Subject: Gripper for our loading cells

Hello,

We build small loading cells for shops that turn and mill parts. We need a pneumatic two-jaw parallel gripper as standard equipment, 4,000 a year.

It picks oily parts of up to 1.25 kg. Each jaw travels 6 mm, both together, so that the part stays centred. At 6 bar we need 250 N of gripping force, both jaws added, measured 20 mm above the face that carries the fingers. The air line can reach 8 bar. A stroke either way should take 0.03 s. When a part sticks in a chuck, either jaw can be pulled away from the body with 1,100 N.

Grippers stand side by side, so each may be 40 mm wide at most, 85 mm long and 45 mm high to the finger face. The arm allows 320 g without fingers.

Our adapter plates have screws on 42 x 27 mm, either M5 from below or M4 from above, with two 8 mm centring sleeves on a diagonal. Some cells bolt the gripper by its back, on two screws 42 mm apart and 18 mm above the base. Fingers have two M4 screws 13 mm apart and 6 mm sleeves. Air comes through M5 fittings, or through the adapter at two holes 43.6 mm apart, sealed by 3 x 1.5 O-rings. We must be able to sense open and closed with flush M8 inductive switches of 1.5 mm range, or with 4 mm magnetic switches.

The cells are dry but dusty. Clean air at 0.5 bar is available to keep dust out.

We can pay EUR 180 each. You are a precision machine shop, so please keep special tooling for the whole product below EUR 40,000. Your two fitters should be able to assemble it with hand tools.

Regards,
Purchasing, cell equipment

**Design reasoning**

**What the grip must hold**

An oily part may have a friction of only 0.1 against the fingers. Then 250 N holds 25 N, twice the 12.3 N weight of 1.25 kg. Each jaw must deliver 125 N with its force 20 mm above the finger face, so it tips in its guide and loses some force to friction. The other load cases are 1,100 N pulling one jaw out of the body, and 8 bar in the cylinder.

**One piston or two**

Two opposed pistons could drive the jaws directly, tied together by racks and a pinion. An 18 mm bore gives 153 N at 6 bar, and that would fit the space. But it needs two pistons, two racks and a pinion, which works against EUR 180.

I choose one upright piston with a wedge hook. The hook has two sloping wings, each in an oblique T-slot of its jaw. Rising, it pushes both jaws out; falling, it pulls them in. One rigid piece keeps them in step.

**The wedge angle and the height**

The wings lean 38 degrees from the piston axis. Six millimetres of jaw travel then takes 6 / tan 38° = 7.68 mm of piston stroke. But play in the slots takes 0.12 / cos 38° = 0.15 mm on reversal, which would leave 5.85 mm. So the piston moves 8.0 mm, and the jaws 8.0 x tan 38° - 0.15 = 6.10 mm.

At 30 degrees the same travel takes a stroke of 10.8 mm. That adds 2.8 mm in the cylinder and again above the hook, so the finger face rises from 40.3 to 45.9 mm and breaks the limit. At 45 degrees, with greased faces at a friction of 0.1, 374 N on the piston gives 374 x 0.9 / 1.1 = 306 N at the jaws before guide losses. At 38 degrees it gives 391 N.

**An oval bore between the switch slots**

The magnetic switches need slots 4.4 mm deep in the front, and I keep 2.1 mm of wall behind them. With the same 6.5 mm on both sides, a body 40 mm wide has room for a round bore of 27 mm. Less the 8 mm rod, that closes with 522 mm² x 0.6 MPa = 313 N. I estimate that the rated grip takes 290 N with good grease, so little is left.

An oval bore of 32 x 23 mm with 8.5 mm corners uses the length instead. It closes with 624 mm² x 0.6 = 374 N in a body only 36 mm wide.

The piston runs directly in the housing. A boss under the roof lengthens the rod's bore to 7.9 mm, and the piston is dished to clear it. If one finger meets the part first, the piston's rim, with 0.06 mm of play, is the second bearing.

**Guides that hold 1,100 N**

Each jaw has three ribs a side. Six flanks, each about 2.4 mm wide and 29 mm long, give 420 mm², or 2.6 MPa on average. The finger's centre lies 3.8 mm from the middle of the ribs, which raises the outer end to about 4.7 MPa.

A single rib a side with the same area would need flanges over 7 mm wide. These would run into the counterbores for the M4 mounting screws. Rolling guides would add rails and rollers to the price.

The jaws are case-hardened 16MnCr5, ground on all twelve flanks, and slide in hard-anodised grooves. Flank play is 0.03 mm before the coating, so jaws are graded to their housings.

**Wings and T-slots**

At 8 bar the piston pulls with 499 N. With both jaws sharing the load, each wing carries 250 / sin 38° = 406 N if friction is ignored. Its web is 4.5 mm wide and 7.2 mm long on the slope, which gives a mean of 12.5 MPa.

The jaw's lips are the harder case. Their tips fall away on a 3 degree ramp, so the wing bears where ribs back the slot's cheeks. At this load I estimate up to 370 MPa in the slot's corner, still to be proved by test. If one finger alone meets a clamped part, its wing can take all 499 N, so the corner must also be worked out for twice the load.

The hook's faces are ground. Our wheels don't reach into the slot, so it is milled before hardening and has 0.06 mm of play on each face.

**Metal, moulds and 4,000 a year**

The housing is milled from 7075-T6 bar. In steel it would weigh about 380 g by itself. A die-casting die would take much of the tooling money, and the bore, guides and seats would still need machining. The jaw channel runs straight through, so it can be broached.

Piston and cover are milled from 6061-T6 and hard anodised. The top plate is laser-cut stainless sheet. Tooling money goes where it replaces machining or can't be avoided: the guide broach, one bracket mould in PA6-GF30, used at both ends, two small moulds for the nitrile seals and a simple die for the label. The rod's O-ring, the magnets and the screws are bought.

**Air without loose pipes**

Port A opens the jaws. A 1.8 mm drilling leads down from it to a groove in the cover and so under the piston. Port B closes them through a riser and a cross-drilling under the bore's roof. Slanted drillings link both ports to M3 holes in the base for the adapter, which are plugged on delivery.

Opening in 0.03 s moves 674 mm² x 8.0 mm = 5.4 cm³, or about 71 m/s in the drilling. A third M5 port feeds the 0.5 bar air into the jaw channel, and it leaves along the guides.

**Telling open from closed**

Magnets in the piston work switches in the two front slots. They sit in pairs on both sides, so the piston fits either way round.

For inductive switches, the body is cut back below the jaws at both ends to make room for a clamp. A steel cam in each jaw passes its nose 0.5 mm over the switch, and the cam's body stays 4.5 mm away. One cam signals open and the other closed. Each adjusts by 1.5 mm either way. No wires run inside.

**Assembly and service**

The fitter seals the plugs into the housing, folds in the rod seal and slides a greased jaw, with its cam, into each end. He draws the jaws apart, starts the hook's rod in its bore and pushes the jaws in, so that the wings sink into their slots. The piston goes in from below and takes one M4 screw, which carries 499 N / 8.8 mm² = 57 MPa. Cover, top plate, brackets and label follow. To change the piston and cover seals, he first bleeds the air that the closing line's check valve holds back, then removes the four cover screws and the piston screw. For the rod seal, the top plate and the hook must come out too.

**Check against the brief**

- Part of 1.25 kg: to be tested with the grip. At 250 N it is held with a factor of 2 while the arm stands still. The buyer has yet to tell us the arm's acceleration, which uses up part of this.
- Grip of 250 N: to be tested. The estimate is 290 N of the piston's 374 N when greased, but about 370 N when merely oiled, so the grease must be renewed.
- Travel of 6 mm: met as drawn. The hook gives 6.25 mm, and slot play leaves 6.10 mm of it. Whether the 0.1 mm over covers the tolerances of piston, cover and housing is still to be worked out. How closely the jaws centre a part is to be tested.
- 8 bar: met at the cover's screws and the roof. The cover's four M3 screws carry about 150 N each, or 30 MPa, and even A2-50 yields only at 210 MPa. The cylinder's roof is 1.4 mm thick under the 7 mm pockets for the wing tips, where it bends at about 0.8 x 7² / (2 x 1.4²) = 10 MPa, against a yield of about 500 MPa. The T-slot corners are to be tested.
- 0.03 s: to be tested with the check valve. The stops have no cushions, so heavy fingers need throttled air.
- 1,100 N: met at the ribs (4.7 MPa, where the housing yields at about 500 MPa) and at the finger screws (63 MPa, against 640 MPa for class 8.8). Only 0.9 mm of wall stands between the counterbores and the rib grooves, so the housing is to be tested.
- Size: met at 76 x 36 x 40.3 mm for the gripper itself. M5 fittings on its front would stand outside the 40 mm, so between close neighbours the driving air must come through the adapter. The longer cam at its outermost setting stands 1.7 mm beyond one end when open.
- Mass: 267 g as drawn, which leaves 53 g for the check valve and the M5 plugs. The valve's mass is still to be checked.
- Adapter, fingers and air: met, but for three M5 plugs. They must shut the front ports when air comes through the adapter, and the list of pieces still lacks them. The 27 mm screw spacing leaves 0.5 mm of wall outside the base's sleeve seats, and toward the cover the flat land ends right at the O-rings' outer edge.
- Back mounting: the holes fit, but the counterbores from above cut into the rear sleeve seats, so it is to be tested under load.
- Switches: both kinds fit, with conditions. An M8 switch longer than 22.5 mm reaches below the base, so the adapter must leave room for it. Round 4 mm switches slide in from below, before the gripper is bolted to its adapter. The trip points are to be tested.
- Dust: missed between close neighbours, to be tested elsewhere. The purge port is there, but its front fitting has no room between them, and the guides have no wipers. The housing must also take purge air from the adapter, through a third hole in its base. Its path has to be worked out around the back-mounting bores, which cross both feet, and the adapter needs a hole to match.
- Price and tooling: not costed, which must be done before release, and the check valve adds to the price. The single piston, plain guides, two like jaws and shared bracket serve the price; milling the housing serves the tooling limit.
- Two fitters with hand tools: all fastenings are screws or bonds. The time is to be tested.

Without air the gripper lets go. The brief asks for no holding force, but a falling part can injure a hand or foot. So each gripper comes with a pilot-operated check valve in the box, with a bleed for service. It goes into the closing line, at port B or, between close neighbours, at the adapter, and takes its pilot air from the opening line. The gripper mustn't run without it; how long it holds the part is to be tested.

The model below still lacks the purge hole, and its list of pieces lacks the M5 plugs and the check valve, which has yet to be chosen. I won't release it without all of these.

design.py (build123d, millimetres) builds the pieces and their assembly, and ends with product, the parts list, where each made piece names the folder of its shop programs. Its other words: bodies: what moves as one, the first standing still; joins: how the copies of a body hold; joints: a tree, each at 0 in the pose drawn; stops: copies that meet at the end of a range; couples: gears, screws, belts and cables; order: each copy with the way it comes from, and how far; show: about six seconds of the product at work; yearly: how many are made in a year; spec: the ratings, loads, sizes and flows of such a product; aside: pushed off its place meanwhile; drives: what moves each axis; tools: tool points with their payload.

FILE: design.py
"""Pneumatic two-jaw parallel gripper, size 64: oval piston, wedge hook, multi-tooth guides. Drawn closed."""
from collections import namedtuple
from math import asin, atan2, cos, hypot, pi, radians, sin, tan

from build123d import *


Thread = namedtuple("Thread", "d pitch depth drilled")
Screw = namedtuple("Screw", "d pitch length head_d head_h key")
DRILL_POINT = 118
EDGE, THREAD_MOUTH = 0.3, 0.2  # edge breaks and lead-ins

# Drive
WEDGE_ANGLE = 38  # from the piston axis
WEDGE_RATIO = tan(radians(WEDGE_ANGLE))
PISTON_STROKE = 8
JAW_STROKE = PISTON_STROKE * WEDGE_RATIO  # 6.25, of which play in the T-slots takes 0.15 on reversal
STROKE_TIME = 0.03
RATED_BAR, MOST_BAR, PURGE_BAR = 6, 8, 0.5

# Housing, outside
LENGTH, WIDTH, HEIGHT = 76, 36, 39.3
FOOT_LENGTH, OVERHANG_Z = 52, 15
TAPER_LENGTH, BEVEL = 6, 3
FACET_ANGLE, FACET_DROP = 30, 0.3  # narrow facet along the bevel's lower edge
RECESS_LENGTH, RECESS_Z, RECESS_FILLET = 33, 5.2, 0.38
WAIST_X, WAIST_Y = 16, 13.2  # the recess draws in to leave the sleeve seats a wall
BULGE_X, BULGE_Y, RECESS_BLEND = 18.5, 5.5, 5  # and swells round the cover seal's groove
LABEL_LENGTH, LABEL_WIDTH, LABEL_T = 24, 9.2, 0.25
LABEL_X, LABEL_Z, LABEL_GAP, LABEL_DEPTH = 18.7, 29.9, 0.15, 0.3

# Mounting faces
MOUNT_X, MOUNT_Y, SIDE_MOUNT_Z = 21, 13.5, 18
MOUNT_THREAD = Thread(5, 0.8, 11, 16)
COUNTERBORE_D, SIDE_COUNTERBORE_D, COUNTERBORE_MOUTH = 7.4, 7.3, 0.4  # for ISO 4762 M4 heads
COUNTERBORE_Z, SIDE_COUNTERBORE_DEPTH = 14.5, 16
SLEEVE_D, SLEEVE_DEPTH, SLEEVE_MOUTH = 8, 2.5, 0.1  # H7 seats for 8 mm centring sleeves
SLEEVE_PLACES = [(MOUNT_X, -MOUNT_Y), (-MOUNT_X, MOUNT_Y)]
DUST_COVER_Y, DUST_COVER_Z = 10.7, 23.5
DUST_COVER_THREAD = Thread(2.5, 0.45, 5, 6.5)

# Multi-tooth guide
JAW_WIDTH, OVER_RIBS = 12, 17.5
RIB_COUNT, RIB_PITCH, RIB_TIP, RIB_FLANK, FIRST_RIB_Z = 3, 3.3, 1, 15, 25.8
RIB_LEVELS = [FIRST_RIB_Z + k * RIB_PITCH for k in range(RIB_COUNT)]
FLANK_PLAY, SIDE_PLAY = 0.03, 0.15  # on all twelve flanks, before anodising; jaws are graded to their housings
ROOT_RELIEF_WIDTH, ROOT_RELIEF_DEPTH = 1, 0.2  # run-out for the grinding wheel beside each rib
ROOT_LEVELS = [FIRST_RIB_Z + (k - 0.5) * RIB_PITCH for k in range(RIB_COUNT + 1)]
CHANNEL_WIDTH, CHANNEL_Z = JAW_WIDTH + 2 * SIDE_PLAY, 23.8
CAM_GROOVE_WIDTH, CAM_GROOVE_Z = 6, 22.4
WING_POCKET, WING_POCKET_X, WING_POCKET_Z = (7, 11, 2.5), 12.6, 21.3  # for the hook's wing tips

# Cylinder; ovals are length, width and corner radius
BORE = (32, 23, 8.5)  # polished to Ra 0.4
BORE_LEAD, BORE_LEAD_ANGLE = 1.5, 15  # its mouth is wider than the free piston seal
BORE_MOUTH = BORE_LEAD * tan(radians(BORE_LEAD_ANGLE))
PISTON_Z, PISTON_HEIGHT, PISTON_PLAY = 3, 8.4, 0.06  # its rim is the rod's second bearing
SKIRT_INSET, SKIRT_HEIGHT = 0.9, 2.5  # the skirt dips into the cover
DISH_GAP, DISH_DEPTH, PILOT_DEPTH = 0.4, 3.5, 1.8  # the piston's recess for the boss
ROOF_GAP = 0.5  # the raised piston stops on the boss, and air gets over its rim
ROOF_Z = PISTON_Z + PISTON_HEIGHT + PISTON_STROKE + ROOF_GAP
BOSS, BOSS_HEIGHT = (20, 12.4, 6), DISH_DEPTH + ROOF_GAP  # under the roof, round the rod seal
PISTON_GROOVE_Z, PISTON_GROOVE_WIDTH, PISTON_GROOVE_DEPTH = 3.6, 2.5, 1.7  # depth from the bore's wall
SEAL_WIDTH, SEAL_DEPTH, SEAL_LIP, SEAL_BEVEL, SEAL_VEE = 2, 1.9, 0.25, 0.25, 0.35  # only the lips touch, squeezed 11%
ROD_BORE, ROD_PLAY = 8, 0.05  # the hard coat takes up half of the play, which leaves H7/f7
ROD_SEAL_CORD, ROD_SEAL_Z, ROD_GROOVE_D, ROD_GROOVE_WIDTH = 1.5, 18, 10.4, 2  # under the rod's bearing land
MAGNET_D, MAGNET_HEIGHT, MAGNET_Y, MAGNET_PLAY = 3, 1.5, 9, 0.1  # a pair on each side, so the piston fits either way round
PISTON_SCREW, PISTON_SCREW_HOLE, PISTON_SCREW_SUNK = Screw(4, 0.7, 10, 8.96, 2.48, 2.5), 4.5, 0.2  # ISO 10642

# Air
PORT_X, PORT_Z, PURGE_Z = 15.5, 10, 32
PORT_THREAD = Thread(5, 0.8, 5.5, 7.5)  # M5 ports
PURGE_THREAD, PURGE_DEPTH = PORT_THREAD._replace(drilled=7), 10
AIRWAY_D = 1.8
RISER_A, RISER_B = (13.7, -11.2), (-14, -11.6)  # A falls to the cover, B rises to the cross-drilling
CROSS_X, CROSS_Z, CROSS_DEPTH = -13.7, 18.8, 12
PLUG, PLUG_SUNK = Screw(3, 0.5, 3, 3, 0, 1.5), 0.3  # ISO 4026, set in thread sealant
PLUG_THREAD = Thread(3, 0.5, 4.2, 5.2)
DIRECT_X, DIRECT_Y = 21.8, 2.5  # M3 hose-free ports in the feet, with land for an O-ring 3 x 1.5
DIRECT_THREAD = PLUG_THREAD._replace(drilled=13)
SLANT_FROM, SLANT_TO = (14.6, -WIDTH / 2, 9.6), (21.3, DIRECT_Y, 12.4)  # from each port to its hose-free port

# Switch mounts
SLOT_X, SLOT_D, SLOT_MOUTH, SLOT_DEPTH, SLOT_TOP = 2.5, 4.2, 3.2, 4.4, 29.4  # C-slots for 4 mm magnetic switches
SLOT_EDGE = 0.2
SLOT_Y, SLOT_END = -WIDTH / 2 + SLOT_DEPTH - SLOT_D / 2, SLOT_TOP - SLOT_MOUTH / 2
BRACKET_X, BRACKET_Z, BRACKET_SEAT = 24.5, 9, (26, 12, 3.5)
BRACKET_T, BRACKET_HEIGHT, BRACKET_FRONT, BRACKET_REAR = 10.3, 11.6, -9.4, 10
BRACKET_CORNER, BRACKET_DRAFT, ARM_FALL = 0.6, 1, 1.3
SLIT_X, SLIT_WIDTH = 4.2, 0.5  # the empty clamp shuts solid before its arm is overstrained; drawn relaxed
CORING, CORING_Y, CORING_Z, CORING_DEPTH = (3.4, 1.8, 0.6), 7, 3.6, 7
SEAT_X = 4.7  # from the bracket's back; the clamp's arm hangs on the thicker, outer wall
SENSOR_X, SENSOR_SEAT, SENSOR_HOLE = BRACKET_X + SEAT_X, 8, 8.1  # for flush M8 inductive switches of 1.5 mm range
SENSOR_STOP_Z, SENSOR_WINDOW = 22.5, 7  # the switch stops on the rim of its barrel; its sensing face lies free
SENSOR_GAP, FREE_ZONE = 0.5, 4.5  # from its face to a cam's nose, and three ranges to all other metal (IEC 60947-5-2)
BRACKET_SCREW, BRACKET_SCREW_Y, BRACKET_SCREW_SUNK = Screw(3, 0.5, 16, 6, 1.7, 2), 6.5, 0.05  # DIN 7991
CLAMP_SCREW, CLAMP_SCREW_SUNK = BRACKET_SCREW._replace(length=12), 1.5  # tightened to 0.2 N m
BRACKET_THREAD, CLAMP_THREAD = Thread(3, 0.5, 6.5, 7.3), Thread(3, 0.5, 4, 4.8)
M3_HOLE, HEAD_GAP = 3.2, 0.1

# Bottom cover and its seal
COVER_GAP, COVER_T = 0.15, 5
COVER_Z = RECESS_Z - COVER_T
COVER_SCREW, COVER_SCREW_X, COVER_SCREW_Y = Screw(3, 0.5, 8, 5.5, 2, 2), 10.7, 15  # DIN 7984
COVER_THREAD = Thread(3, 0.5, 6.6, 8)
HEAD_POCKET_WIDTH, HEAD_POCKET_DEPTH = 6.2, 2.8
NOTCH_WIDTH, NOTCH_CORNER = 11, 2.5
GASKET_MIDDLE, GASKET_WIDTH, GASKET_T = 0.85, 0.8, 1.25  # its middle line lies so far outside the bore
GASKET_GROOVE_WIDTH, GASKET_GROOVE_DEPTH = 1.2, 1  # the seal is squeezed 20%
TAB_X, TAB_END = 4, 14.5  # the seal's tab lets it into its groove one way up only
CUP_INSET = 0.6  # the cover's recess for the piston's skirt
STOP_LEDGE, AIR_RELIEF = 2.5, 0.5  # the piston rests on the ledge, and air gets under it
FEED_WIDTH, FEED_END = 1.6, (9, -5)  # groove from the riser of port A

# Top plate
PLATE, PLATE_T, PLATE_GAP = (19.8, 27.4, 3.3), 1.21, 0.3
PLATE_SCREW, PLATE_SCREW_X, PLATE_SCREW_Y = Screw(2.5, 0.45, 5, 5, 1.5, 1.5), 6.6, 10.4  # DIN 7991
PLATE_HOLE, PLATE_COUNTERSINK = 3.8, PLATE_SCREW.d + 2 * PLATE_SCREW.head_h
PLATE_THREAD, PLATE_THREAD_MOUTH = Thread(2.5, 0.45, 4.6, 5.4), 0.45  # the mouth clears the screw's head

# Wedge hook, measured down from its top
HOOK_Z, HOOK_WIDTH, HOOK_WEB = 29.9, 9.5, 4.5
WING_X, WING_TIP_X, WING_HEIGHT, WING_T, HOOK_GROOVE = 9.2, 14.8, 8.1, 3, 2.8
WING_LEAD = 0.5  # chamfers that lead each wing into its jaw
SADDLE_X, SADDLE_HEIGHT, NECK_D = 9.9, 5.7, 7.6  # the wings hang below the saddle; the neck is the grinding wheel's run-out
ROD_D, ROD_LEAD, ROD_LEAD_ANGLE = ROD_BORE - ROD_PLAY, 0.8, 30
HOOK_LENGTH = HOOK_Z - (PISTON_Z + PISTON_HEIGHT - DISH_DEPTH - PILOT_DEPTH)
ROD_THREAD = Thread(4, 0.7, 8, 9.5)

# Base jaw, measured from the bottom of its inner end
JAW_X, JAW_Z, JAW_LENGTH, JAW_HEIGHT = 0.5, 24, 31, 16.3
STEP_LENGTH, STEP_HEIGHT, JAW_EDGE = 9.8, 13.9, 0.4
RIB_LEAD, RIB_EDGE = 2, 0.2  # the ribs' inner ends are bevelled, their outer ends chamfered
FINGER_X, FINGER_PITCH = 13.8, 13
FINGER_SEAT_D, FINGER_SEAT_DEPTH = 6, 2.5  # H7 seats for 6 mm centring sleeves
FINGER_THREAD = Thread(4, 0.7, 8, 9.4)
WEDGE_PLAY, LIP_GAP = 0.06, 0.25  # the slot is milled to size, and its play takes up what the quench moves it
TEE_WIDTH, TEE_NECK = 9.8, 5.3
ENTRY_D, ENTRY_X, ENTRY_Y, ENTRY_DROP = 3.2, -0.6, 3.9, 0.8  # a notch flares the slot's cheeks and ramps its lips for the wing
RAMP_FROM, RAMP_ANGLE = 8, 3  # along the slot; the lips' tips fall away, so the wing bears only where ribs back the cheeks
# Faces of the oblique T-slot, measured square to the wedge
WING_FACE = (WING_X - JAW_X) * cos(radians(WEDGE_ANGLE)) + (HOOK_Z - JAW_Z) * sin(radians(WEDGE_ANGLE))
TEE_FLOOR, TEE_ROOF = WING_FACE + WEDGE_PLAY, WING_FACE - WING_T - WEDGE_PLAY
TEE_MOUTH = WING_FACE - WING_T - HOOK_GROOVE + LIP_GAP
ENTRY_Z = TEE_ROOF / sin(radians(WEDGE_ANGLE)) - ENTRY_DROP

# Switch cams. At its own end of the stroke each nose stands just past its switch's axis, on the side to which it leaves.
CAM_POCKET_X, CAM_POCKET_WIDTH, CAM_POCKET_CORNER, CAM_PLAY = 18, 8.4, 1.25, 0.1
CAM_LENGTH, CLOSED_CAM_LENGTH, CAM_WIDTH, CAM_HEIGHT, CAM_CORNER = 6, 11.5, CAM_POCKET_WIDTH - CAM_PLAY, 4, 0.8
CAM_Z = SENSOR_STOP_Z + FREE_ZONE + CAM_HEIGHT / 2 - JAW_Z
CAM_POCKET_DEPTH = CAM_Z + CAM_HEIGHT / 2 + CAM_PLAY
CAM_SETTING = 2  # from the pocket's end; it can be set from 0.5 to 3.5
NOSE_LENGTH, NOSE_WIDTH, NOSE_HEIGHT = 2, 5.4, FREE_ZONE - SENSOR_GAP
OPEN_NOSE_X, CLOSED_NOSE_X = 0, CLOSED_CAM_LENGTH - NOSE_LENGTH
HEAD_BAY_Y, HEAD_BAY_DEPTH = -0.5, 4.2  # in the longer cam, for its locking screw's head
CAM_SCREW_Y, LOCK_HOLE = 2.2, 2.2
LOCK_SCREW, LOCK_THREAD = Screw(2, 0.4, 12, 3.8, 2, 1.5), Thread(2, 0.4, 6.1, 6.8)  # ISO 4762
ADJUST_SCREW = Screw(2, 0.4, 10, 2, 0, 0.9)  # ISO 4026

FRONT = Plane.XZ.offset(WIDTH / 2)
REAR = Plane((0, WIDTH / 2, 0), x_dir=(-1, 0, 0), z_dir=(0, 1, 0))
UPSIDE_DOWN = (180, 0, 0)


def grown(oval, by):
    """An oval that is larger by so much a side."""
    length, width, radius = oval
    return length + 2 * by, width + 2 * by, radius + by


def corners(x, y):
    return [(x, y), (-x, y), (-x, -y), (x, -y)]


def point_length(d):
    return d / 2 / tan(radians(DRILL_POINT / 2))


def stepped_hole(*steps, mouth=0, point=False):
    """A hole down from z = 0: steps of (diameter, depth), a chamfered mouth, a flat floor or a drill point."""
    (first, _), (last, deepest) = steps[0], steps[-1]
    outline, top = [(0, 0)] + [(first / 2 + mouth, 0)] * bool(mouth), mouth
    for d, depth in steps:
        outline += [(d / 2, -top), (d / 2, -depth)]
        top = depth
    with BuildPart() as hole:
        with BuildSketch(Plane.XZ):
            Polygon(*outline, (0, -deepest - point * point_length(last)), align=None)
        revolve(axis=Axis.Z)
    return hole.part


def tapped_hole(thread, mouth=THREAD_MOUTH, point=True):
    return stepped_hole((thread.d, thread.depth), (thread.d - thread.pitch, thread.drilled), mouth=mouth, point=point)


def rib_half(y, play=0):
    """Half a rib's thickness at y from the jaw's middle."""
    return RIB_TIP / 2 + (OVER_RIBS / 2 - y) * tan(radians(RIB_FLANK)) + play / cos(radians(RIB_FLANK))


def guide_outline(bottom, top, side_play=0, flank_play=0):
    """The ribbed section of a jaw or, with play, of the channel, as (y, height above the base)."""
    root, tip = JAW_WIDTH / 2 + side_play, OVER_RIBS / 2 + side_play
    side = [(root, bottom)]
    for z in RIB_LEVELS:
        for y, way in ((root, -1), (tip, -1), (tip, 1), (root, 1)):
            side.append((y, z + way * rib_half(y, flank_play)))
    side.append((root, top))
    return side + [(-y, z) for y, z in reversed(side)]


def facet_normals():
    """Of the facet along the rear bevel, and of its run up the right corner taper."""
    lean = radians(FACET_ANGLE)
    swing = atan2(BEVEL, TAPER_LENGTH) - asin(BEVEL * tan(lean) / hypot(BEVEL, TAPER_LENGTH))
    return [(cos(lean) * sin(a), cos(lean) * cos(a), sin(lean)) for a in (0, swing)]


def housing_plan():
    end = [(LENGTH / 2 - TAPER_LENGTH, -WIDTH / 2), (LENGTH / 2, BEVEL - WIDTH / 2), (LENGTH / 2, WIDTH / 2 - BEVEL), (LENGTH / 2 - TAPER_LENGTH, WIDTH / 2)]
    return end + [(-x, -y) for x, y in end]


def recess_wall(side, gap=0):
    """One wall of the cover's recess or, with a gap, one end of the cover, from front to rear.
    The corner by riser B has no waist, so the cover goes in one way only."""
    half = [(RECESS_LENGTH / 2, WIDTH / 2), (WAIST_X, WAIST_Y), (BULGE_X, BULGE_Y)]
    front = half if side > 0 else half[::2]
    return [(side * (x - gap), y) for x, y in [(x, -y) for x, y in front] + half[::-1]]


def recess_plan(gap=0):
    left, right = recess_wall(-1, gap), recess_wall(1, gap)
    with BuildSketch() as plan:
        with BuildLine():
            for wall in (left, right):
                FilletPolyline(*wall, radius=RECESS_BLEND)
            for end in (0, -1):
                Line(left[end], right[end])
        make_face()
    return plan.sketch


def slant_drilling(side):
    """Axis and depth of the drilling from a port to its hose-free port."""
    mouth, end = (Vector(side * x, y, z) for x, y, z in (SLANT_FROM, SLANT_TO))
    return Axis(mouth, end - mouth), (end - mouth).length


def slope_x(inset, drop):
    """On the hook: x of the slope that lies inset behind the wing's outer face, at drop below the top."""
    return WING_X - inset / cos(radians(WEDGE_ANGLE)) + drop * WEDGE_RATIO


def hook_outline():
    side = [(WING_TIP_X, -WING_HEIGHT), (WING_TIP_X, (WING_X - WING_TIP_X) / WEDGE_RATIO), (WING_X, 0)]
    return side + [(-x, z) for x, z in reversed(side)]


def feed_groove(width):
    """The way of the air from the riser of port A into the cylinder."""
    with BuildSketch() as groove:
        SlotCenterPoint((Vector(RISER_A) + Vector(FEED_END)) / 2, RISER_A, width)
    return groove.sketch


def eye_d(width):
    """Across an eye of the cover seal, or of its groove, by the strand's width."""
    return AIRWAY_D + GASKET_WIDTH + width


def gasket_plan(width):
    """The cover seal or its groove: a ring round the bore, an eye round each riser, and a tab."""
    with BuildSketch() as plan:
        RectangleRounded(*grown(BORE, GASKET_MIDDLE + width / 2))
        with Locations((TAB_X, 0)):
            SlotCenterPoint((0, TAB_END / 2), (0, TAB_END), width)
        RectangleRounded(*grown(BORE, GASKET_MIDDLE - width / 2), mode=Mode.SUBTRACT)
        with Locations(RISER_A, RISER_B):
            Circle(eye_d(width) / 2)
    return plan.sketch


def gasket_window():
    """What the cover seal leaves open: the cylinder with the way from riser A, and the eye that shuts riser B."""
    with BuildSketch() as window:
        RectangleRounded(*grown(BORE, GASKET_MIDDLE - GASKET_WIDTH / 2))
        add(feed_groove(AIRWAY_D))
        with Locations(RISER_B):
            Circle(AIRWAY_D / 2)
    return window.sketch


def make_housing():
    with BuildPart() as housing:
        # Body with tapered corners and bevelled top
        with BuildSketch():
            Polygon(*housing_plan(), align=None)
        extrude(amount=HEIGHT)
        for side in (1, -1):
            split(bisect_by=Plane((0, side * WIDTH / 2, HEIGHT - BEVEL), z_dir=(0, side, 1)), keep=Keep.BOTTOM)
        for sx, sy in corners(1, 1):
            start = (sx * (LENGTH / 2 - TAPER_LENGTH), sy * WIDTH / 2, HEIGHT - BEVEL - FACET_DROP)
            for nx, ny, nz in facet_normals():
                split(bisect_by=Plane(start, z_dir=(sx * nx, sy * ny, nz)), keep=Keep.BOTTOM)
        with BuildSketch():
            with GridLocations((LENGTH + FOOT_LENGTH) / 2, 0, 2, 1):
                Rectangle((LENGTH - FOOT_LENGTH) / 2, WIDTH)
        extrude(amount=OVERHANG_Z, mode=Mode.SUBTRACT)
        with BuildSketch():
            add(recess_plan())
        extrude(amount=RECESS_Z, dir=(0, 0, 1), mode=Mode.SUBTRACT)
        fillet(housing.edges().filter_by_position(Axis.Z, RECESS_Z - EDGE, RECESS_Z + EDGE).filter_by(Axis.X, reverse=True), RECESS_FILLET)
        # Broken edges; those of the base beside the sleeve seats keep their land
        steps = housing.edges().filter_by_position(Axis.Z, EDGE, OVERHANG_Z + EDGE).filter_by(
            lambda edge: abs(edge.center().Y) > WIDTH / 2 - EDGE and abs(edge.center().X) > MOUNT_X)
        chamfer(steps + housing.edges().group_by(Axis.Z)[0].filter_by(Axis.X, reverse=True), EDGE)

        # Jaw channel and the top plate's seat
        with BuildSketch(Plane.YZ):
            Polygon(*guide_outline(CHANNEL_Z, HEIGHT, SIDE_PLAY, FLANK_PLAY), align=None)
            with Locations((0, HEIGHT - EDGE / 2)):
                Trapezoid(CHANNEL_WIDTH + 2 * EDGE, EDGE, 45, rotation=180)
        extrude(amount=LENGTH / 2, both=True, mode=Mode.SUBTRACT)
        with BuildSketch(Plane.XY.offset(CAM_GROOVE_Z)):
            with GridLocations(LENGTH / 2 + WING_POCKET_X, 0, 2, 1):
                Rectangle(LENGTH / 2 - WING_POCKET_X, CAM_GROOVE_WIDTH)
        extrude(amount=CHANNEL_Z - CAM_GROOVE_Z, mode=Mode.SUBTRACT)
        with BuildSketch(Plane.XY.offset(WING_POCKET_Z)):
            with GridLocations(2 * WING_POCKET_X, 0, 2, 1):
                RectangleRounded(*WING_POCKET)
        extrude(amount=CHANNEL_Z - WING_POCKET_Z, mode=Mode.SUBTRACT)
        with BuildSketch(Plane.XY.offset(HEIGHT)):
            RectangleRounded(*grown(PLATE, PLATE_GAP))
        extrude(amount=-PLATE_T, mode=Mode.SUBTRACT)
        with Locations((0, 0, HEIGHT - PLATE_T)), Locations(*corners(PLATE_SCREW_X, PLATE_SCREW_Y)):
            add(tapped_hole(PLATE_THREAD, mouth=PLATE_THREAD_MOUTH), mode=Mode.SUBTRACT)

        # Cylinder with its lead-in, boss, rod bore and seal groove
        with BuildSketch(Plane.XY.offset(RECESS_Z)):
            RectangleRounded(*BORE)
        extrude(amount=ROOF_Z - RECESS_Z, mode=Mode.SUBTRACT)
        seal_face = housing.faces().filter_by(Plane.XY).filter_by_position(Axis.Z, RECESS_Z - EDGE, RECESS_Z + EDGE)[0]
        chamfer(seal_face.inner_wires()[0].edges(), BORE_MOUTH, BORE_LEAD, reference=seal_face)
        with BuildSketch(Plane.XY.offset(ROOF_Z)):
            RectangleRounded(*BOSS)
        extrude(amount=-BOSS_HEIGHT)
        with Locations((0, 0, CHANNEL_Z)):
            add(stepped_hole((ROD_BORE, CHANNEL_Z - RECESS_Z), mouth=EDGE), mode=Mode.SUBTRACT)
        with Locations((0, 0, ROOF_Z - BOSS_HEIGHT)):
            add(stepped_hole((ROD_BORE, BOSS_HEIGHT), mouth=EDGE), rotation=UPSIDE_DOWN, mode=Mode.SUBTRACT)
        with Locations((0, 0, ROD_SEAL_Z)):
            Cylinder(ROD_GROOVE_D / 2, ROD_GROOVE_WIDTH, mode=Mode.SUBTRACT)
        with Locations((0, 0, RECESS_Z)), Locations(*corners(COVER_SCREW_X, COVER_SCREW_Y)):
            add(tapped_hole(COVER_THREAD), rotation=UPSIDE_DOWN, mode=Mode.SUBTRACT)

        # Mounting from below, from above and from the side
        with Locations(*corners(MOUNT_X, MOUNT_Y)):
            add(tapped_hole(MOUNT_THREAD), rotation=UPSIDE_DOWN, mode=Mode.SUBTRACT)
            with Locations((0, 0, HEIGHT)):
                add(stepped_hole((COUNTERBORE_D, HEIGHT - COUNTERBORE_Z), mouth=COUNTERBORE_MOUTH), mode=Mode.SUBTRACT)
        sleeve_seat = stepped_hole((SLEEVE_D, SLEEVE_DEPTH), mouth=SLEEVE_MOUTH)
        with Locations(*SLEEVE_PLACES):
            add(sleeve_seat, rotation=UPSIDE_DOWN, mode=Mode.SUBTRACT)
        side_mounts = [(side * MOUNT_X, SIDE_MOUNT_Z) for side in (1, -1)]
        with Locations(FRONT), Locations(*side_mounts):
            add(stepped_hole((SIDE_COUNTERBORE_D, SIDE_COUNTERBORE_DEPTH), (MOUNT_THREAD.d, WIDTH), mouth=COUNTERBORE_MOUTH), mode=Mode.SUBTRACT)
        with Locations(REAR), Locations(*side_mounts):
            add(sleeve_seat, mode=Mode.SUBTRACT)

        # Ports and airways
        with Locations(FRONT):
            with Locations((PORT_X, PORT_Z), (-PORT_X, PORT_Z)):
                add(tapped_hole(PORT_THREAD), mode=Mode.SUBTRACT)
            for place, thread, depth in (((0, PURGE_Z), PURGE_THREAD, PURGE_DEPTH), ((CROSS_X, CROSS_Z), PLUG_THREAD, CROSS_DEPTH)):
                with Locations(place):
                    add(tapped_hole(thread), mode=Mode.SUBTRACT)
                    add(stepped_hole((AIRWAY_D, depth), point=True), mode=Mode.SUBTRACT)
        for side, riser, top in ((1, RISER_A, PORT_Z), (-1, RISER_B, CROSS_Z)):
            with Locations((*riser, RECESS_Z)):
                add(stepped_hole((AIRWAY_D, top - RECESS_Z), point=True), rotation=UPSIDE_DOWN, mode=Mode.SUBTRACT)
            with Locations((side * DIRECT_X, DIRECT_Y)):
                add(tapped_hole(DIRECT_THREAD), rotation=UPSIDE_DOWN, mode=Mode.SUBTRACT)
            slant, depth = slant_drilling(side)
            with Locations(Plane(slant.position, z_dir=-slant.direction)):
                add(stepped_hole((AIRWAY_D, depth), point=True), mode=Mode.SUBTRACT)

        # Switch slots and label recess
        with Locations((SLOT_X, SLOT_Y), (-SLOT_X, SLOT_Y)):
            add(stepped_hole((SLOT_D, SLOT_END), point=True), rotation=UPSIDE_DOWN, mode=Mode.SUBTRACT)
        with BuildSketch(FRONT):
            with GridLocations(2 * SLOT_X, 0, 2, 1):
                SlotOverall(2 * SLOT_TOP, SLOT_MOUTH, rotation=90)
        extrude(amount=SLOT_D / 2 - SLOT_DEPTH, mode=Mode.SUBTRACT)
        with BuildSketch(FRONT):
            with GridLocations(2 * SLOT_X, 0, 2, 1):
                SlotOverall(2 * (SLOT_TOP + SLOT_EDGE), SLOT_MOUTH + 2 * SLOT_EDGE, rotation=90)
        extrude(amount=-2 * SLOT_EDGE, taper=45, mode=Mode.SUBTRACT)
        with BuildSketch(FRONT):
            with Locations((LABEL_X, LABEL_Z)):
                SlotOverall(LABEL_LENGTH + 2 * LABEL_GAP, LABEL_WIDTH + 2 * LABEL_GAP)
        extrude(amount=-LABEL_DEPTH, mode=Mode.SUBTRACT)

        # Ends: bracket seats, switch holes and threads for a dust cover
        for side in (1, -1):
            middle = Plane((0, 0, 0), x_dir=(0, side, 0), z_dir=(side, 0, 0))
            with BuildSketch(middle.offset(BRACKET_X)):
                with Locations((0, BRACKET_Z)):
                    RectangleRounded(*BRACKET_SEAT)
            extrude(amount=FOOT_LENGTH / 2 - BRACKET_X, mode=Mode.SUBTRACT)
            for y, thread in ((BRACKET_SCREW_Y, BRACKET_THREAD), (-BRACKET_SCREW_Y, CLAMP_THREAD)):
                with Locations(middle.offset(BRACKET_X)), Locations((side * y, BRACKET_Z)):
                    add(tapped_hole(thread, point=False), mode=Mode.SUBTRACT)
            with Locations(middle.offset(LENGTH / 2)), Locations((DUST_COVER_Y, DUST_COVER_Z), (-DUST_COVER_Y, DUST_COVER_Z)):
                add(tapped_hole(DUST_COVER_THREAD), mode=Mode.SUBTRACT)
            with Locations((side * SENSOR_X, 0)):
                add(stepped_hole((SENSOR_HOLE, SENSOR_STOP_Z), (SENSOR_WINDOW, CHANNEL_Z)), rotation=UPSIDE_DOWN, mode=Mode.SUBTRACT)
    return housing.part


def make_base_jaw():
    with BuildPart() as jaw:
        # Ribs, whose outer ends are chamfered so that they don't scrape the guides
        with BuildSketch(Plane.YZ):
            with Locations((0, -JAW_Z)):
                Polygon(*guide_outline(JAW_Z, JAW_Z + STEP_HEIGHT), align=None)
        extrude(amount=JAW_LENGTH)
        chamfer(jaw.edges().group_by(Axis.X)[-1], RIB_EDGE)
        # Body, which steps down to run under the top plate
        with Locations((STEP_LENGTH, 0, 0)):
            Box(JAW_LENGTH - STEP_LENGTH, JAW_WIDTH, JAW_HEIGHT, align=(Align.MIN, Align.CENTER, Align.MIN))
        chamfer(jaw.edges().group_by(Axis.Z)[-1], JAW_EDGE)
        with BuildSketch(Plane.YZ):
            with Locations(*[(JAW_WIDTH / 2 - ROOT_RELIEF_DEPTH, z - JAW_Z) for z in ROOT_LEVELS]):
                Rectangle(JAW_WIDTH, ROOT_RELIEF_WIDTH, align=(Align.MIN, Align.CENTER))
            mirror(about=Plane.YZ)
        extrude(amount=JAW_LENGTH, dir=(1, 0, 0), mode=Mode.SUBTRACT)
        with BuildSketch():
            Polygon((0, JAW_WIDTH / 2), (RIB_LEAD, OVER_RIBS / 2), (0, OVER_RIBS / 2), align=None)
            mirror(about=Plane.XZ)
        extrude(amount=JAW_HEIGHT, dir=(0, 0, 1), mode=Mode.SUBTRACT)
        # Oblique T-slot for the hook's wing
        wedge = Plane.XY.rotated((0, -WEDGE_ANGLE, 0))
        with BuildSketch(wedge):
            for near, far, width in ((TEE_ROOF, TEE_FLOOR, TEE_WIDTH), (TEE_MOUTH, TEE_ROOF, TEE_NECK), (-1, TEE_MOUTH, TEE_WIDTH)):
                with Locations((near, 0)):
                    Rectangle(far - near, width, align=(Align.MIN, Align.CENTER))
        extrude(amount=JAW_LENGTH, both=True, mode=Mode.SUBTRACT)
        with BuildSketch(Plane(wedge.x_dir * TEE_ROOF, x_dir=wedge.z_dir, z_dir=-wedge.x_dir)):
            with Locations((RAMP_FROM + JAW_HEIGHT / 2, 0)):
                SlotCenterToCenter(JAW_HEIGHT, TEE_WIDTH)
        extrude(amount=JAW_HEIGHT, dir=wedge.z_dir.rotate(Axis.Y, -RAMP_ANGLE), mode=Mode.SUBTRACT)
        with BuildSketch(Plane.XY.offset(ENTRY_Z)):
            SlotCenterPoint((ENTRY_X, 0), (ENTRY_X, ENTRY_Y), ENTRY_D)
        extrude(amount=JAW_HEIGHT, mode=Mode.SUBTRACT)
        # Cam pocket and the locking screw's thread
        with BuildSketch():
            with Locations((CAM_POCKET_X, 0)):
                RectangleRounded(JAW_LENGTH, CAM_POCKET_WIDTH, CAM_POCKET_CORNER, align=(Align.MIN, Align.CENTER))
        extrude(amount=CAM_POCKET_DEPTH, mode=Mode.SUBTRACT)
        with Locations(Plane.YZ.offset(CAM_POCKET_X)), Locations((CAM_SCREW_Y, CAM_Z)):
            add(tapped_hole(LOCK_THREAD, mouth=0), mode=Mode.SUBTRACT)
        # Finger mounting; the outer hole runs out into the pocket
        with Locations((FINGER_X, 0, JAW_HEIGHT), (FINGER_X + FINGER_PITCH, 0, JAW_HEIGHT)):
            add(tapped_hole(FINGER_THREAD), mode=Mode.SUBTRACT)
            add(stepped_hole((FINGER_SEAT_D, FINGER_SEAT_DEPTH), mouth=EDGE), mode=Mode.SUBTRACT)
    return jaw.part


def make_wedge_hook():
    with BuildPart() as hook:
        with BuildSketch(Plane.XZ):
            Polygon(*hook_outline(), align=None)
            with Locations((0, -SADDLE_HEIGHT)):
                Rectangle(2 * SADDLE_X, WING_HEIGHT, align=(Align.CENTER, Align.MAX), mode=Mode.SUBTRACT)
        extrude(amount=HOOK_WIDTH / 2, both=True)
        # Lead-ins on the wing tips: across the lower edge, and up both corners
        for side in (1, -1):
            split(bisect_by=Plane((side * (WING_TIP_X - WING_LEAD), 0, -WING_HEIGHT), z_dir=(side, 0, -1)), keep=Keep.BOTTOM)
        for sx, sy in corners(1, 1):
            split(bisect_by=Plane((sx * (WING_TIP_X - WING_LEAD), sy * HOOK_WIDTH / 2, 0), z_dir=(sx, sy, 0)), keep=Keep.BOTTOM)
        # Grooves behind the wings, for the lips of the jaws
        for turn in (0, 180):
            flank = Plane.XZ.rotated((0, 0, turn)).offset(HOOK_WEB / 2)
            with BuildSketch(flank):
                inner = WING_T + HOOK_GROOVE
                Polygon(*[(slope_x(inset, drop), -drop) for inset, drop in ((WING_T, 0), (inner, 0), (inner, WING_HEIGHT), (WING_T, WING_HEIGHT))], align=None)
                mirror(about=Plane.YZ)
            extrude(amount=HOOK_WIDTH, dir=flank.z_dir, mode=Mode.SUBTRACT)
        # Rod
        with BuildSketch(Plane.XZ):
            Polygon((0, -SADDLE_HEIGHT), (0, -HOOK_LENGTH), (ROD_D / 2 - ROD_LEAD * tan(radians(ROD_LEAD_ANGLE)), -HOOK_LENGTH), (ROD_D / 2, ROD_LEAD - HOOK_LENGTH),
                    (ROD_D / 2, -WING_HEIGHT), (NECK_D / 2, -WING_HEIGHT), (NECK_D / 2, -SADDLE_HEIGHT), align=None)
        revolve(axis=Axis.Z)
        with Locations((0, 0, -HOOK_LENGTH)):
            add(tapped_hole(ROD_THREAD), rotation=UPSIDE_DOWN, mode=Mode.SUBTRACT)
    return hook.part


def make_piston():
    with BuildPart() as piston:
        with BuildSketch():
            RectangleRounded(*grown(BORE, -SKIRT_INSET))
        extrude(amount=SKIRT_HEIGHT)
        with BuildSketch(Plane.XY.offset(SKIRT_HEIGHT)):
            RectangleRounded(*grown(BORE, -PISTON_PLAY))
        extrude(amount=PISTON_HEIGHT - SKIRT_HEIGHT)
        levels = piston.edges().group_by(Axis.Z)
        chamfer(levels[0] + levels[-1], EDGE)
        with BuildSketch(Plane.XY.offset(PISTON_GROOVE_Z)):
            RectangleRounded(*BORE)
            RectangleRounded(*grown(BORE, -PISTON_GROOVE_DEPTH), mode=Mode.SUBTRACT)
        extrude(amount=PISTON_GROOVE_WIDTH, mode=Mode.SUBTRACT)
        with BuildSketch(Plane.XY.offset(PISTON_HEIGHT)):
            RectangleRounded(*grown(BOSS, DISH_GAP))
        extrude(amount=-DISH_DEPTH, mode=Mode.SUBTRACT)
        with Locations((0, 0, PISTON_HEIGHT - DISH_DEPTH)):
            add(stepped_hole((ROD_BORE, PILOT_DEPTH), mouth=EDGE), mode=Mode.SUBTRACT)
        with Locations((0, 0, PISTON_HEIGHT)), Locations(*corners(SLOT_X, MAGNET_Y)):
            Hole((MAGNET_D + MAGNET_PLAY) / 2, MAGNET_HEIGHT + MAGNET_PLAY)
        with Locations(Rot(*UPSIDE_DOWN)):
            CounterSinkHole(PISTON_SCREW_HOLE / 2, PISTON_SCREW.head_d / 2 + PISTON_SCREW_SUNK, counter_sink_angle=90)
    return piston.part


def make_piston_seal():
    """Oval ring with a bevelled lip for each chamber and grease between them, drawn as moulded."""
    root = grown(BORE, -PISTON_GROOVE_DEPTH)
    lip, crest = grown(root, SEAL_DEPTH), SEAL_WIDTH / 2 - SEAL_BEVEL
    with BuildPart() as seal:
        with BuildSketch():
            RectangleRounded(*grown(lip, -SEAL_VEE))
        extrude(amount=crest)
        with BuildSketch(Plane.XY.offset(crest)) as outline:
            RectangleRounded(*lip)
        extrude(amount=SEAL_BEVEL, taper=45)
        extrude(outline.sketch, amount=-SEAL_LIP)
        with BuildSketch(-Plane.XY.offset(crest - SEAL_LIP)):
            RectangleRounded(*lip)
        extrude(amount=SEAL_VEE, taper=45)
        mirror(about=Plane.XY)
        with BuildSketch():
            RectangleRounded(*root)
        extrude(amount=SEAL_WIDTH, both=True, mode=Mode.SUBTRACT)
    return seal.part


def make_bottom_cover():
    with BuildPart() as cover:
        with BuildSketch():
            add(recess_plan(COVER_GAP))
            with Locations((0, -WIDTH / 2)):
                RectangleRounded(NOTCH_WIDTH, 2 * SLOT_DEPTH, NOTCH_CORNER, mode=Mode.SUBTRACT)
        extrude(amount=COVER_T, dir=(0, 0, 1))
        # Open-sided pockets for the screw heads
        with BuildSketch():
            with Locations(*corners(COVER_SCREW_X, WIDTH / 2)):
                SlotCenterToCenter(WIDTH - 2 * COVER_SCREW_Y, HEAD_POCKET_WIDTH, rotation=90)
        extrude(amount=HEAD_POCKET_DEPTH, mode=Mode.SUBTRACT)
        chamfer(cover.edges().group_by(Axis.Z)[0], EDGE)
        chamfer(cover.edges().group_by(Axis.Z)[-1].filter_by(lambda edge: abs(edge.center().X) > BORE[0] / 2 - 1), EDGE)
        with Locations(*corners(COVER_SCREW_X, COVER_SCREW_Y)):
            Hole(M3_HOLE / 2)
        # Seal groove, piston recess and the air's way under the piston
        with BuildSketch(Plane.XY.offset(COVER_T)):
            add(gasket_plan(GASKET_GROOVE_WIDTH))
        extrude(amount=-GASKET_GROOVE_DEPTH, mode=Mode.SUBTRACT)
        with BuildSketch(Plane.XY.offset(PISTON_Z - COVER_Z)):
            RectangleRounded(*grown(BORE, -CUP_INSET))
        extrude(amount=COVER_T, mode=Mode.SUBTRACT)
        with BuildSketch(Plane.XY.offset(PISTON_Z - COVER_Z - AIR_RELIEF)):
            RectangleRounded(*grown(BORE, -STOP_LEDGE))
            add(feed_groove(FEED_WIDTH))
        extrude(amount=COVER_T, mode=Mode.SUBTRACT)
    return cover.part


def make_cover_seal():
    """A ring with two eyes, drawn as moulded. It passes the air of port A and shuts the riser of port B."""
    with BuildPart() as seal:
        with BuildSketch():
            add(gasket_plan(GASKET_WIDTH))
            add(gasket_window(), mode=Mode.SUBTRACT)
        extrude(amount=GASKET_T)
    return seal.part


def make_top_plate():
    with BuildPart() as plate:
        with BuildSketch():
            RectangleRounded(*PLATE)
        extrude(amount=PLATE_T)
        with Locations((0, 0, PLATE_T)), Locations(*corners(PLATE_SCREW_X, PLATE_SCREW_Y)):
            CounterSinkHole(PLATE_HOLE / 2, PLATE_COUNTERSINK / 2, counter_sink_angle=90)
    return plate.part


def countersunk_hole(screw, sunk):
    """A drafted clearance hole through the bracket, down from z = 0, for a countersunk M3 screw whose head lies so far below."""
    rim, apex = screw.head_d / 2 + HEAD_GAP, -sunk - screw.head_h - screw.d / 2
    draft = tan(radians(BRACKET_DRAFT))
    throat = M3_HOLE / 2 + (BRACKET_T - sunk - screw.head_h) * draft
    with BuildPart() as hole:
        with BuildSketch(Plane.XZ):
            Polygon((0, 0), (rim + sunk * draft, 0), (rim, apex + rim), (throat, apex + throat), (M3_HOLE / 2, -BRACKET_T), (0, -BRACKET_T), align=None)
        revolve(axis=Axis.Z)
    return hole.part


def bracket_body():
    """The sensor bracket without its seat and slit."""
    with BuildPart() as bracket:
        with BuildSketch(Plane.YZ):
            with Locations((BRACKET_FRONT, 0)):
                RectangleRounded(BRACKET_REAR - BRACKET_FRONT, BRACKET_HEIGHT, BRACKET_CORNER, align=(Align.MIN, Align.CENTER))
        extrude(amount=BRACKET_T, taper=BRACKET_DRAFT)
        with BuildSketch(Plane.YZ):
            with Locations((CORING_Y, CORING_Z), (CORING_Y, -CORING_Z)):
                RectangleRounded(*CORING)
        extrude(amount=CORING_DEPTH, taper=BRACKET_DRAFT, mode=Mode.SUBTRACT)
        split(bisect_by=Plane((BRACKET_T, 0, 0), z_dir=(-BRACKET_FRONT, -ARM_FALL, 0)), keep=Keep.BOTTOM)
        for y, sunk in ((BRACKET_SCREW_Y, BRACKET_SCREW_SUNK), (-BRACKET_SCREW_Y, CLAMP_SCREW_SUNK)):
            with Locations(Plane.YZ.offset(BRACKET_T)), Locations((y, 0)):
                add(countersunk_hole(BRACKET_SCREW, sunk), mode=Mode.SUBTRACT)
    return bracket.part


def make_sensor_bracket():
    """Slit clamp: the rear screw fixes it, the front screw draws it shut on the switch."""
    with BuildPart() as bracket:
        add(bracket_body())
        with Locations((SEAT_X, 0)):
            Hole(SENSOR_SEAT / 2)
        with Locations((SLIT_X, 0)):
            Box(SLIT_WIDTH, -BRACKET_FRONT, BRACKET_HEIGHT, align=(Align.CENTER, Align.MAX, Align.CENTER), mode=Mode.SUBTRACT)
    return bracket.part


def switch_cam(length, nose_x):
    """A block high in the jaw's pocket; only its nose reaches down into the inductive switch's range."""
    with BuildPart() as cam:
        Box(length, CAM_WIDTH, CAM_HEIGHT, align=(Align.MIN, Align.CENTER, Align.CENTER))
        fillet(cam.edges().filter_by(Axis.Z).group_by(Axis.X)[0], CAM_CORNER)
        with Locations((nose_x, 0, -CAM_HEIGHT / 2)):
            Box(NOSE_LENGTH, NOSE_WIDTH, NOSE_HEIGHT, align=(Align.MIN, Align.CENTER, Align.MAX))
        for y, d in ((CAM_SCREW_Y, LOCK_HOLE), (-CAM_SCREW_Y, ADJUST_SCREW.d)):
            with Locations(Plane.YZ.offset(length)), Locations((y, 0)):
                Hole(d / 2)
    return cam.part


def make_open_cam():
    return switch_cam(CAM_LENGTH, OPEN_NOSE_X)


def make_closed_cam():
    """It carries its nose beyond the switch's axis, so that opening leads the nose away."""
    with BuildPart() as cam:
        add(switch_cam(CLOSED_CAM_LENGTH, CLOSED_NOSE_X))
        with BuildSketch(Plane.XY.offset(CAM_HEIGHT / 2)):
            with Locations((CAM_LENGTH, HEAD_BAY_Y)):
                RectangleRounded(CLOSED_CAM_LENGTH, CAM_WIDTH, CAM_CORNER, align=(Align.MIN, Align.MIN))
        extrude(amount=-HEAD_BAY_DEPTH, mode=Mode.SUBTRACT)
        with Locations(Plane.YZ.offset(CLOSED_CAM_LENGTH)), Locations((-CAM_SCREW_Y, 0)):
            add(stepped_hole((LOCK_HOLE, CLOSED_CAM_LENGTH - CAM_LENGTH), point=True), mode=Mode.SUBTRACT)
    return cam.part


def make_label():
    with BuildPart() as label:
        with BuildSketch():
            SlotOverall(LABEL_LENGTH, LABEL_WIDTH)
        extrude(amount=LABEL_T)
    return label.part


def make_rod_seal():
    with BuildPart() as ring:
        Torus((ROD_BORE + ROD_SEAL_CORD) / 2, ROD_SEAL_CORD / 2)
    return ring.part


def make_magnet():
    with BuildPart() as magnet:
        Cylinder(MAGNET_D / 2, MAGNET_HEIGHT, align=(Align.CENTER, Align.CENTER, Align.MIN))
    return magnet.part


def socket_screw(size, countersunk=False):
    """The shank points to -z: from under a cap head, or from the top of a countersunk head or set screw."""
    top, tip = 0 if countersunk else size.head_h, 0.6 * size.pitch
    if countersunk:
        rim = round(size.head_h - (size.head_d - size.d) / 2, 2)
        head = [(size.d / 2, -size.head_h), (size.head_d / 2, -rim)] + [(size.head_d / 2, 0)] * bool(rim)
    else:
        head = [(size.d / 2, 0)] + [(size.head_d / 2, 0), (size.head_d / 2, top - tip), (size.head_d / 2 - tip, top)] * bool(top)
    with BuildPart() as screw:
        with BuildSketch(Plane.XZ):
            Polygon((0, top), (0, -size.length), (size.d / 2 - tip, -size.length), (size.d / 2, tip - size.length), *head, align=None)
        revolve(axis=Axis.Z)
        with BuildSketch(Plane.XY.offset(top)):
            RegularPolygon(size.key / 2, 6, major_radius=False)
        extrude(amount=-0.45 * size.d, mode=Mode.SUBTRACT)
    return screw.part


def make_piston_screw():
    return socket_screw(PISTON_SCREW, countersunk=True)


def make_plate_screw():
    return socket_screw(PLATE_SCREW, countersunk=True)


def make_bracket_screw():
    return socket_screw(BRACKET_SCREW, countersunk=True)


def make_clamp_screw():
    return socket_screw(CLAMP_SCREW, countersunk=True)


def make_cover_screw():
    return socket_screw(COVER_SCREW)


def make_locking_screw():
    return socket_screw(LOCK_SCREW)


def make_adjusting_screw():
    return socket_screw(ADJUST_SCREW)


def make_plug():
    return socket_screw(PLUG)

if __name__ == "__main__":
    jaws = [Rot(0, 0, turn) * Pos(JAW_X, 0, JAW_Z) for turn in (0, 180)]
    pocket_ends = [place * Pos(CAM_POCKET_X, 0, CAM_Z) for place in jaws]
    brackets = [Pos(0, 0, BRACKET_Z) * Rot(0, turn, 0) * Pos(BRACKET_X, 0, 0) for turn in (0, 180)]
    head_out, head_down = Rot(0, 90, 0), Rot(*UPSIDE_DOWN)
    jaw, bracket, magnet, plug = make_base_jaw(), make_sensor_bracket(), make_magnet(), make_plug()
    cover_screw, plate_screw, bracket_screw, clamp_screw = make_cover_screw(), make_plate_screw(), make_bracket_screw(), make_clamp_screw()
    locking_screw, adjusting_screw = make_locking_screw(), make_adjusting_screw()
    assembly = Compound(children=[
        Location() * make_housing(),  # Housing-1
        *[place * jaw for place in jaws],  # Base jaw
        Pos(0, 0, HOOK_Z) * make_wedge_hook(),  # Wedge hook-1
        Pos(0, 0, PISTON_Z) * make_piston(),  # Piston-1
        Pos(0, 0, PISTON_Z + PISTON_GROOVE_Z + PISTON_GROOVE_WIDTH / 2) * make_piston_seal(),  # Piston seal-1
        Pos(0, 0, PISTON_Z + PISTON_SCREW_SUNK) * head_down * make_piston_screw(),  # Piston screw-1
        *[Pos(x, y, PISTON_Z + PISTON_HEIGHT - MAGNET_HEIGHT - MAGNET_PLAY) * magnet for x, y in corners(SLOT_X, MAGNET_Y)],  # Magnet
        Pos(0, 0, ROD_SEAL_Z) * make_rod_seal(),  # Rod seal-1
        Pos(0, 0, COVER_Z) * make_bottom_cover(),  # Bottom cover-1
        Pos(0, 0, RECESS_Z - GASKET_GROOVE_DEPTH) * make_cover_seal(),  # Cover seal-1
        *[Pos(x, y, COVER_Z + HEAD_POCKET_DEPTH) * head_down * cover_screw for x, y in corners(COVER_SCREW_X, COVER_SCREW_Y)],  # Cover screw
        Pos(0, 0, HEIGHT - PLATE_T) * make_top_plate(),  # Top plate-1
        *[Pos(x, y, HEIGHT) * plate_screw for x, y in corners(PLATE_SCREW_X, PLATE_SCREW_Y)],  # Plate screw
        *[place * bracket for place in brackets],  # Sensor bracket
        *[place * Pos(BRACKET_T - BRACKET_SCREW_SUNK, BRACKET_SCREW_Y, 0) * head_out * bracket_screw for place in brackets],  # Bracket screw
        *[place * Pos(BRACKET_T - CLAMP_SCREW_SUNK, -BRACKET_SCREW_Y, 0) * head_out * clamp_screw for place in brackets],  # Clamp screw
        pocket_ends[0] * Pos(CAM_SETTING, 0, 0) * make_open_cam(),  # Open cam-1
        pocket_ends[1] * Pos(CAM_SETTING, 0, 0) * make_closed_cam(),  # Closed cam-1
        *[place * Pos(CAM_SETTING + CAM_LENGTH, CAM_SCREW_Y, 0) * head_out * locking_screw for place in pocket_ends],  # Locking screw
        *[place * Pos(ADJUST_SCREW.length, -CAM_SCREW_Y, 0) * head_out * adjusting_screw for place in pocket_ends],  # Adjusting screw
        *[Pos(x, DIRECT_Y, PLUG_SUNK) * head_down * plug for x in (DIRECT_X, -DIRECT_X)],  # Port plug
        FRONT.location * Pos(CROSS_X, CROSS_Z, -PLUG_SUNK) * plug,  # Airway plug-1
        FRONT.location * Pos(LABEL_X, LABEL_Z, -LABEL_DEPTH) * make_label(),  # Label-1
    ])


def copies(name, count):
    return [f"{name}-{k + 1}" for k in range(count)]


def din_screw(standard, size, grams, countersunk=False):
    thread = {"male": True, "d": size.d, "pitch": size.pitch, "from": [0, 0, -size.head_h * countersunk], "to": [0, 0, -size.length]}
    return {"bought": f"{standard} M{size.d}x{size.length} A2", "material": "stainless steel 304", "finish": "stainless steel", "grams": grams, "threads": [thread]}


def jaw_steps(name, number, cam, side):
    outward = [side, 0, 0]
    return [{"group": name, "steps": [
                {"put": [f"Base jaw-{number}"]},
                {"put": [cam], "from": outward, "travel": 15},
                {"put": [f"Adjusting screw-{number}"], "from": outward, "travel": 15},
                {"put": [f"Locking screw-{number}"], "from": outward, "travel": 20}]},
            {"put": [f"@{name}"], "from": outward, "travel": 45}]


CLOSING_AREA = BORE[0] * BORE[1] - (4 - pi) * BORE[2] ** 2 - pi * ROD_BORE ** 2 / 4
GRIP, PAYLOAD_KG, JAW_LOAD = 250, 1.25, 1100
FINGER_FACE = [JAW_X + FINGER_X + FINGER_PITCH / 2, 0, JAW_Z + JAW_HEIGHT]
STEEL = "case-hardening steel 16MnCr5"

product = {
    "name": "Pneumatic two-jaw parallel gripper, size 64",
    "yearly": 4000,
    "pieces": {
        "Housing": {"folder": "housing", "material": "aluminium 7075-T6", "finish": "#c2ae88 anodised aluminium"},
        "Base jaw": {"folder": "base_jaw", "material": STEEL, "finish": "#4a4f5e blackened steel"},
        "Wedge hook": {"folder": "wedge_hook", "material": STEEL, "finish": "steel"},
        "Piston": {"folder": "piston", "material": "aluminium 6061-T6", "finish": "#a8986f anodised aluminium"},
        "Bottom cover": {"folder": "bottom_cover", "material": "aluminium 6061-T6", "finish": "#87735f anodised aluminium"},
        "Top plate": {"folder": "top_plate", "material": "stainless steel 304", "finish": "stainless steel"},
        "Sensor bracket": {"folder": "sensor_bracket", "material": "PA6-GF30", "finish": "#222b36 plastic"},
        "Open cam": {"folder": "open_cam", "material": "free-cutting steel 11SMnPb30", "finish": "zinc steel"},
        "Closed cam": {"folder": "closed_cam", "material": "free-cutting steel 11SMnPb30", "finish": "zinc steel"},
        "Piston seal": {"folder": "piston_seal", "material": "rubber NBR", "finish": "black rubber"},
        "Cover seal": {"folder": "cover_seal", "material": "rubber NBR", "finish": "black rubber"},
        "Label": {"folder": "label", "material": "PET", "finish": "#1f4878 plastic"},
        "Rod seal": {"bought": "ORING 8x1.5", "material": "rubber NBR"},
        "Magnet": {"bought": "MAGNET 3x1.5"},
        "Piston screw": {"bought": "ISO10642 M4x10"},
        "Cover screw": din_screw("low-head cap screw DIN 7984", COVER_SCREW, 0.7),
        "Plate screw": din_screw("countersunk screw DIN 7991", PLATE_SCREW, 0.25, countersunk=True),
        "Bracket screw": din_screw("countersunk screw DIN 7991", BRACKET_SCREW, 0.9, countersunk=True),
        "Clamp screw": din_screw("countersunk screw DIN 7991", CLAMP_SCREW, 0.7, countersunk=True),
        "Locking screw": {"bought": "ISO4762 M2x12"},
        "Adjusting screw": {"bought": "ISO4026 M2x10"},
        "Port plug": {"bought": "ISO4026 M3x3"},
        "Airway plug": {"bought": "ISO4026 M3x3", "finish": "#2f7f9f paint"},
    },
    "bodies": {
        "housing": ["Housing-1"],
        "piston": ["Piston-1", "Piston seal-1", "Piston screw-1", "Wedge hook-1", *copies("Magnet", 4)],
        # Each cam can be slid in its jaw, and is then locked between its two screws
        "right jaw": ["Base jaw-1", "Open cam-1", "Locking screw-1", "Adjusting screw-1"],
        "left jaw": ["Base jaw-2", "Closed cam-1", "Locking screw-2", "Adjusting screw-2"],
    },
    # Piston, cover, plate, bracket, clamp and cam screws also have threadlocker, and sealant shuts the plugs, the rod's pilot and the piston screw's seat
    "joins": [["Label-1", "Housing-1", "glue"], *[[name, "Piston-1", "glue"] for name in copies("Magnet", 4)]],
    "joints": [
        {"name": "piston", "type": "slide", "on": "housing", "moves": "piston", "at": [0, 0, ROD_SEAL_Z], "axis": [0, 0, 1], "range": [0, PISTON_STROKE]},
        {"name": "right jaw", "type": "slide", "on": "housing", "moves": "right jaw", "at": [JAW_X + JAW_LENGTH / 2, 0, RIB_LEVELS[1]], "axis": [1, 0, 0], "range": [0, JAW_STROKE]},
        {"name": "left jaw", "type": "slide", "on": "housing", "moves": "left jaw", "at": [-JAW_X - JAW_LENGTH / 2, 0, RIB_LEVELS[1]], "axis": [-1, 0, 0], "range": [0, JAW_STROKE]},
    ],
    # Sliding wedges in T-slots that push and pull, with no teeth
    "couples": [
        {"follows": "right jaw", "drive": "piston", "ratio": WEDGE_RATIO, "between": ["Base jaw-1", "Wedge hook-1"]},
        {"follows": "left jaw", "drive": "piston", "ratio": WEDGE_RATIO, "between": ["Base jaw-2", "Wedge hook-1"]},
    ],
    "stops": [
        {"joint": "piston", "at": 0, "between": ["Piston-1", "Bottom cover-1"]},
        {"joint": "piston", "at": PISTON_STROKE, "between": ["Piston-1", "Housing-1"]},
    ],
    # Supply: air at 2.5 to 8 bar from the cell's 5/2 valve; port A (+x) opens, port B (-x) closes. Nothing inside is electric.
    # The housing is the cylinder. These are the closing forces at 6 and 8 bar before friction; opening gives 8% more
    "drives": [{"joint": "piston", "by": ["Housing-1", "Piston-1"], "rated": round(CLOSING_AREA * RATED_BAR / 10), "peak": round(CLOSING_AREA * MOST_BAR / 10),
                "speed": round(PISTON_STROKE / STROKE_TIME), "brake": False}],
    # The workpiece hangs between the user's two fingers, so each jaw carries half of it
    "tools": [{"on": "Base jaw-1", "at": FINGER_FACE, "payload_kg": PAYLOAD_KG}],
    # Guides and wedge faces are built in with a lithium grease for sliding metal, seals and bores with a seal grease that suits NBR
    "order": [
        {"put": ["Housing-1"]},
        {"put": ["Airway plug-1"], "from": [0, -1, 0], "travel": 10},
        {"put": copies("Port plug", 2), "from": [0, 0, -1], "travel": 10},
        {"put": ["Rod seal-1"], "from": [0, 0, -1], "travel": 25},  # folded to pass the bore, it opens into its groove
        *jaw_steps("right jaw", 1, "Open cam-1", 1),
        *jaw_steps("left jaw", 2, "Closed cam-1", -1),
        # The jaws are drawn apart and the rod is started in its bore. The jaws are then pushed in until their slots' floors
        # stop on the wings, which run down these floors and over the lips' ramps as the hook sinks
        {"put": ["Wedge hook-1"], "from": [0, 0, 1], "travel": 40, "aside": {
            name: [side * WING_TIP_X, 0, 0] for side, number, cam in ((1, 1, "Open cam-1"), (-1, 2, "Closed cam-1"))
            for name in (f"Base jaw-{number}", cam, f"Locking screw-{number}", f"Adjusting screw-{number}")}},
        {"group": "piston", "steps": [
            {"put": ["Piston-1"]},
            {"put": copies("Magnet", 4), "from": [0, 0, 1], "travel": 5},
            {"put": ["Piston seal-1"], "from": [0, 0, 1], "travel": 10}]},  # stretched over the rim
        {"put": ["@piston"], "from": [0, 0, -1], "travel": 20},
        {"put": ["Piston screw-1"], "from": [0, 0, -1], "travel": 20},
        {"group": "cover", "steps": [{"put": ["Bottom cover-1"]}, {"put": ["Cover seal-1"], "from": [0, 0, 1], "travel": 5}]},
        {"put": ["@cover"], "from": [0, 0, -1], "travel": 15},
        {"put": copies("Cover screw", 4), "from": [0, 0, -1], "travel": 15},
        {"put": ["Top plate-1"], "from": [0, 0, 1], "travel": 10},
        {"put": copies("Plate screw", 4), "from": [0, 0, 1], "travel": 10},
        {"put": ["Sensor bracket-1"], "from": [1, 0, 0], "travel": 20},
        {"put": ["Bracket screw-1", "Clamp screw-1"], "from": [1, 0, 0], "travel": 20},
        {"put": ["Sensor bracket-2"], "from": [-1, 0, 0], "travel": 20},
        {"put": ["Bracket screw-2", "Clamp screw-2"], "from": [-1, 0, 0], "travel": 20},
        {"put": ["Label-1"], "from": [0, -1, 0], "travel": 5},
    ],
    "show": [{"move": {"piston": lift}, "seconds": seconds} for seconds in (1.5, 1, 0.5) for lift in (PISTON_STROKE, 0)],
    "spec": {
        "size": [LENGTH, WIDTH, JAW_Z + JAW_HEIGHT],
        "grams": 267,
        # It stands on its feet as delivered; at work its M5 holes bolt it to an adapter
        "mates": [["Housing-1", "M5"], ["Base jaw-1", "M4"], ["Base jaw-2", "M4"]],
        "work": [{"drive": "piston", "by": "fluid", "out": name, "travel": JAW_STROKE, "newtons": GRIP / 2, "rated": round(CLOSING_AREA * RATED_BAR / 10)}
                 for name in ("right jaw", "left jaw")],
        "loads": [{"in": "Housing-1", "bar": MOST_BAR},
                  {"on": "Base jaw-1", "newtons": JAW_LOAD, "way": [0, 0, 1], "at": FINGER_FACE}],
        # Each way ends in its chamber and vents back through the same port; purge air leaves along the guides
        "flows": [
            {"of": "air", "bar": RATED_BAR, "in": [PORT_X, 1 - WIDTH / 2, PORT_Z], "out": [*FEED_END, PISTON_Z - AIR_RELIEF / 2]},
            {"of": "air", "bar": RATED_BAR, "in": [-PORT_X, 1 - WIDTH / 2, PORT_Z], "out": [CROSS_X, 0, ROOF_Z - 2]},
            {"of": "air", "bar": PURGE_BAR, "in": [0, 1 - WIDTH / 2, PURGE_Z], "out": [0, 0, PURGE_Z]},
        ],
    },
}
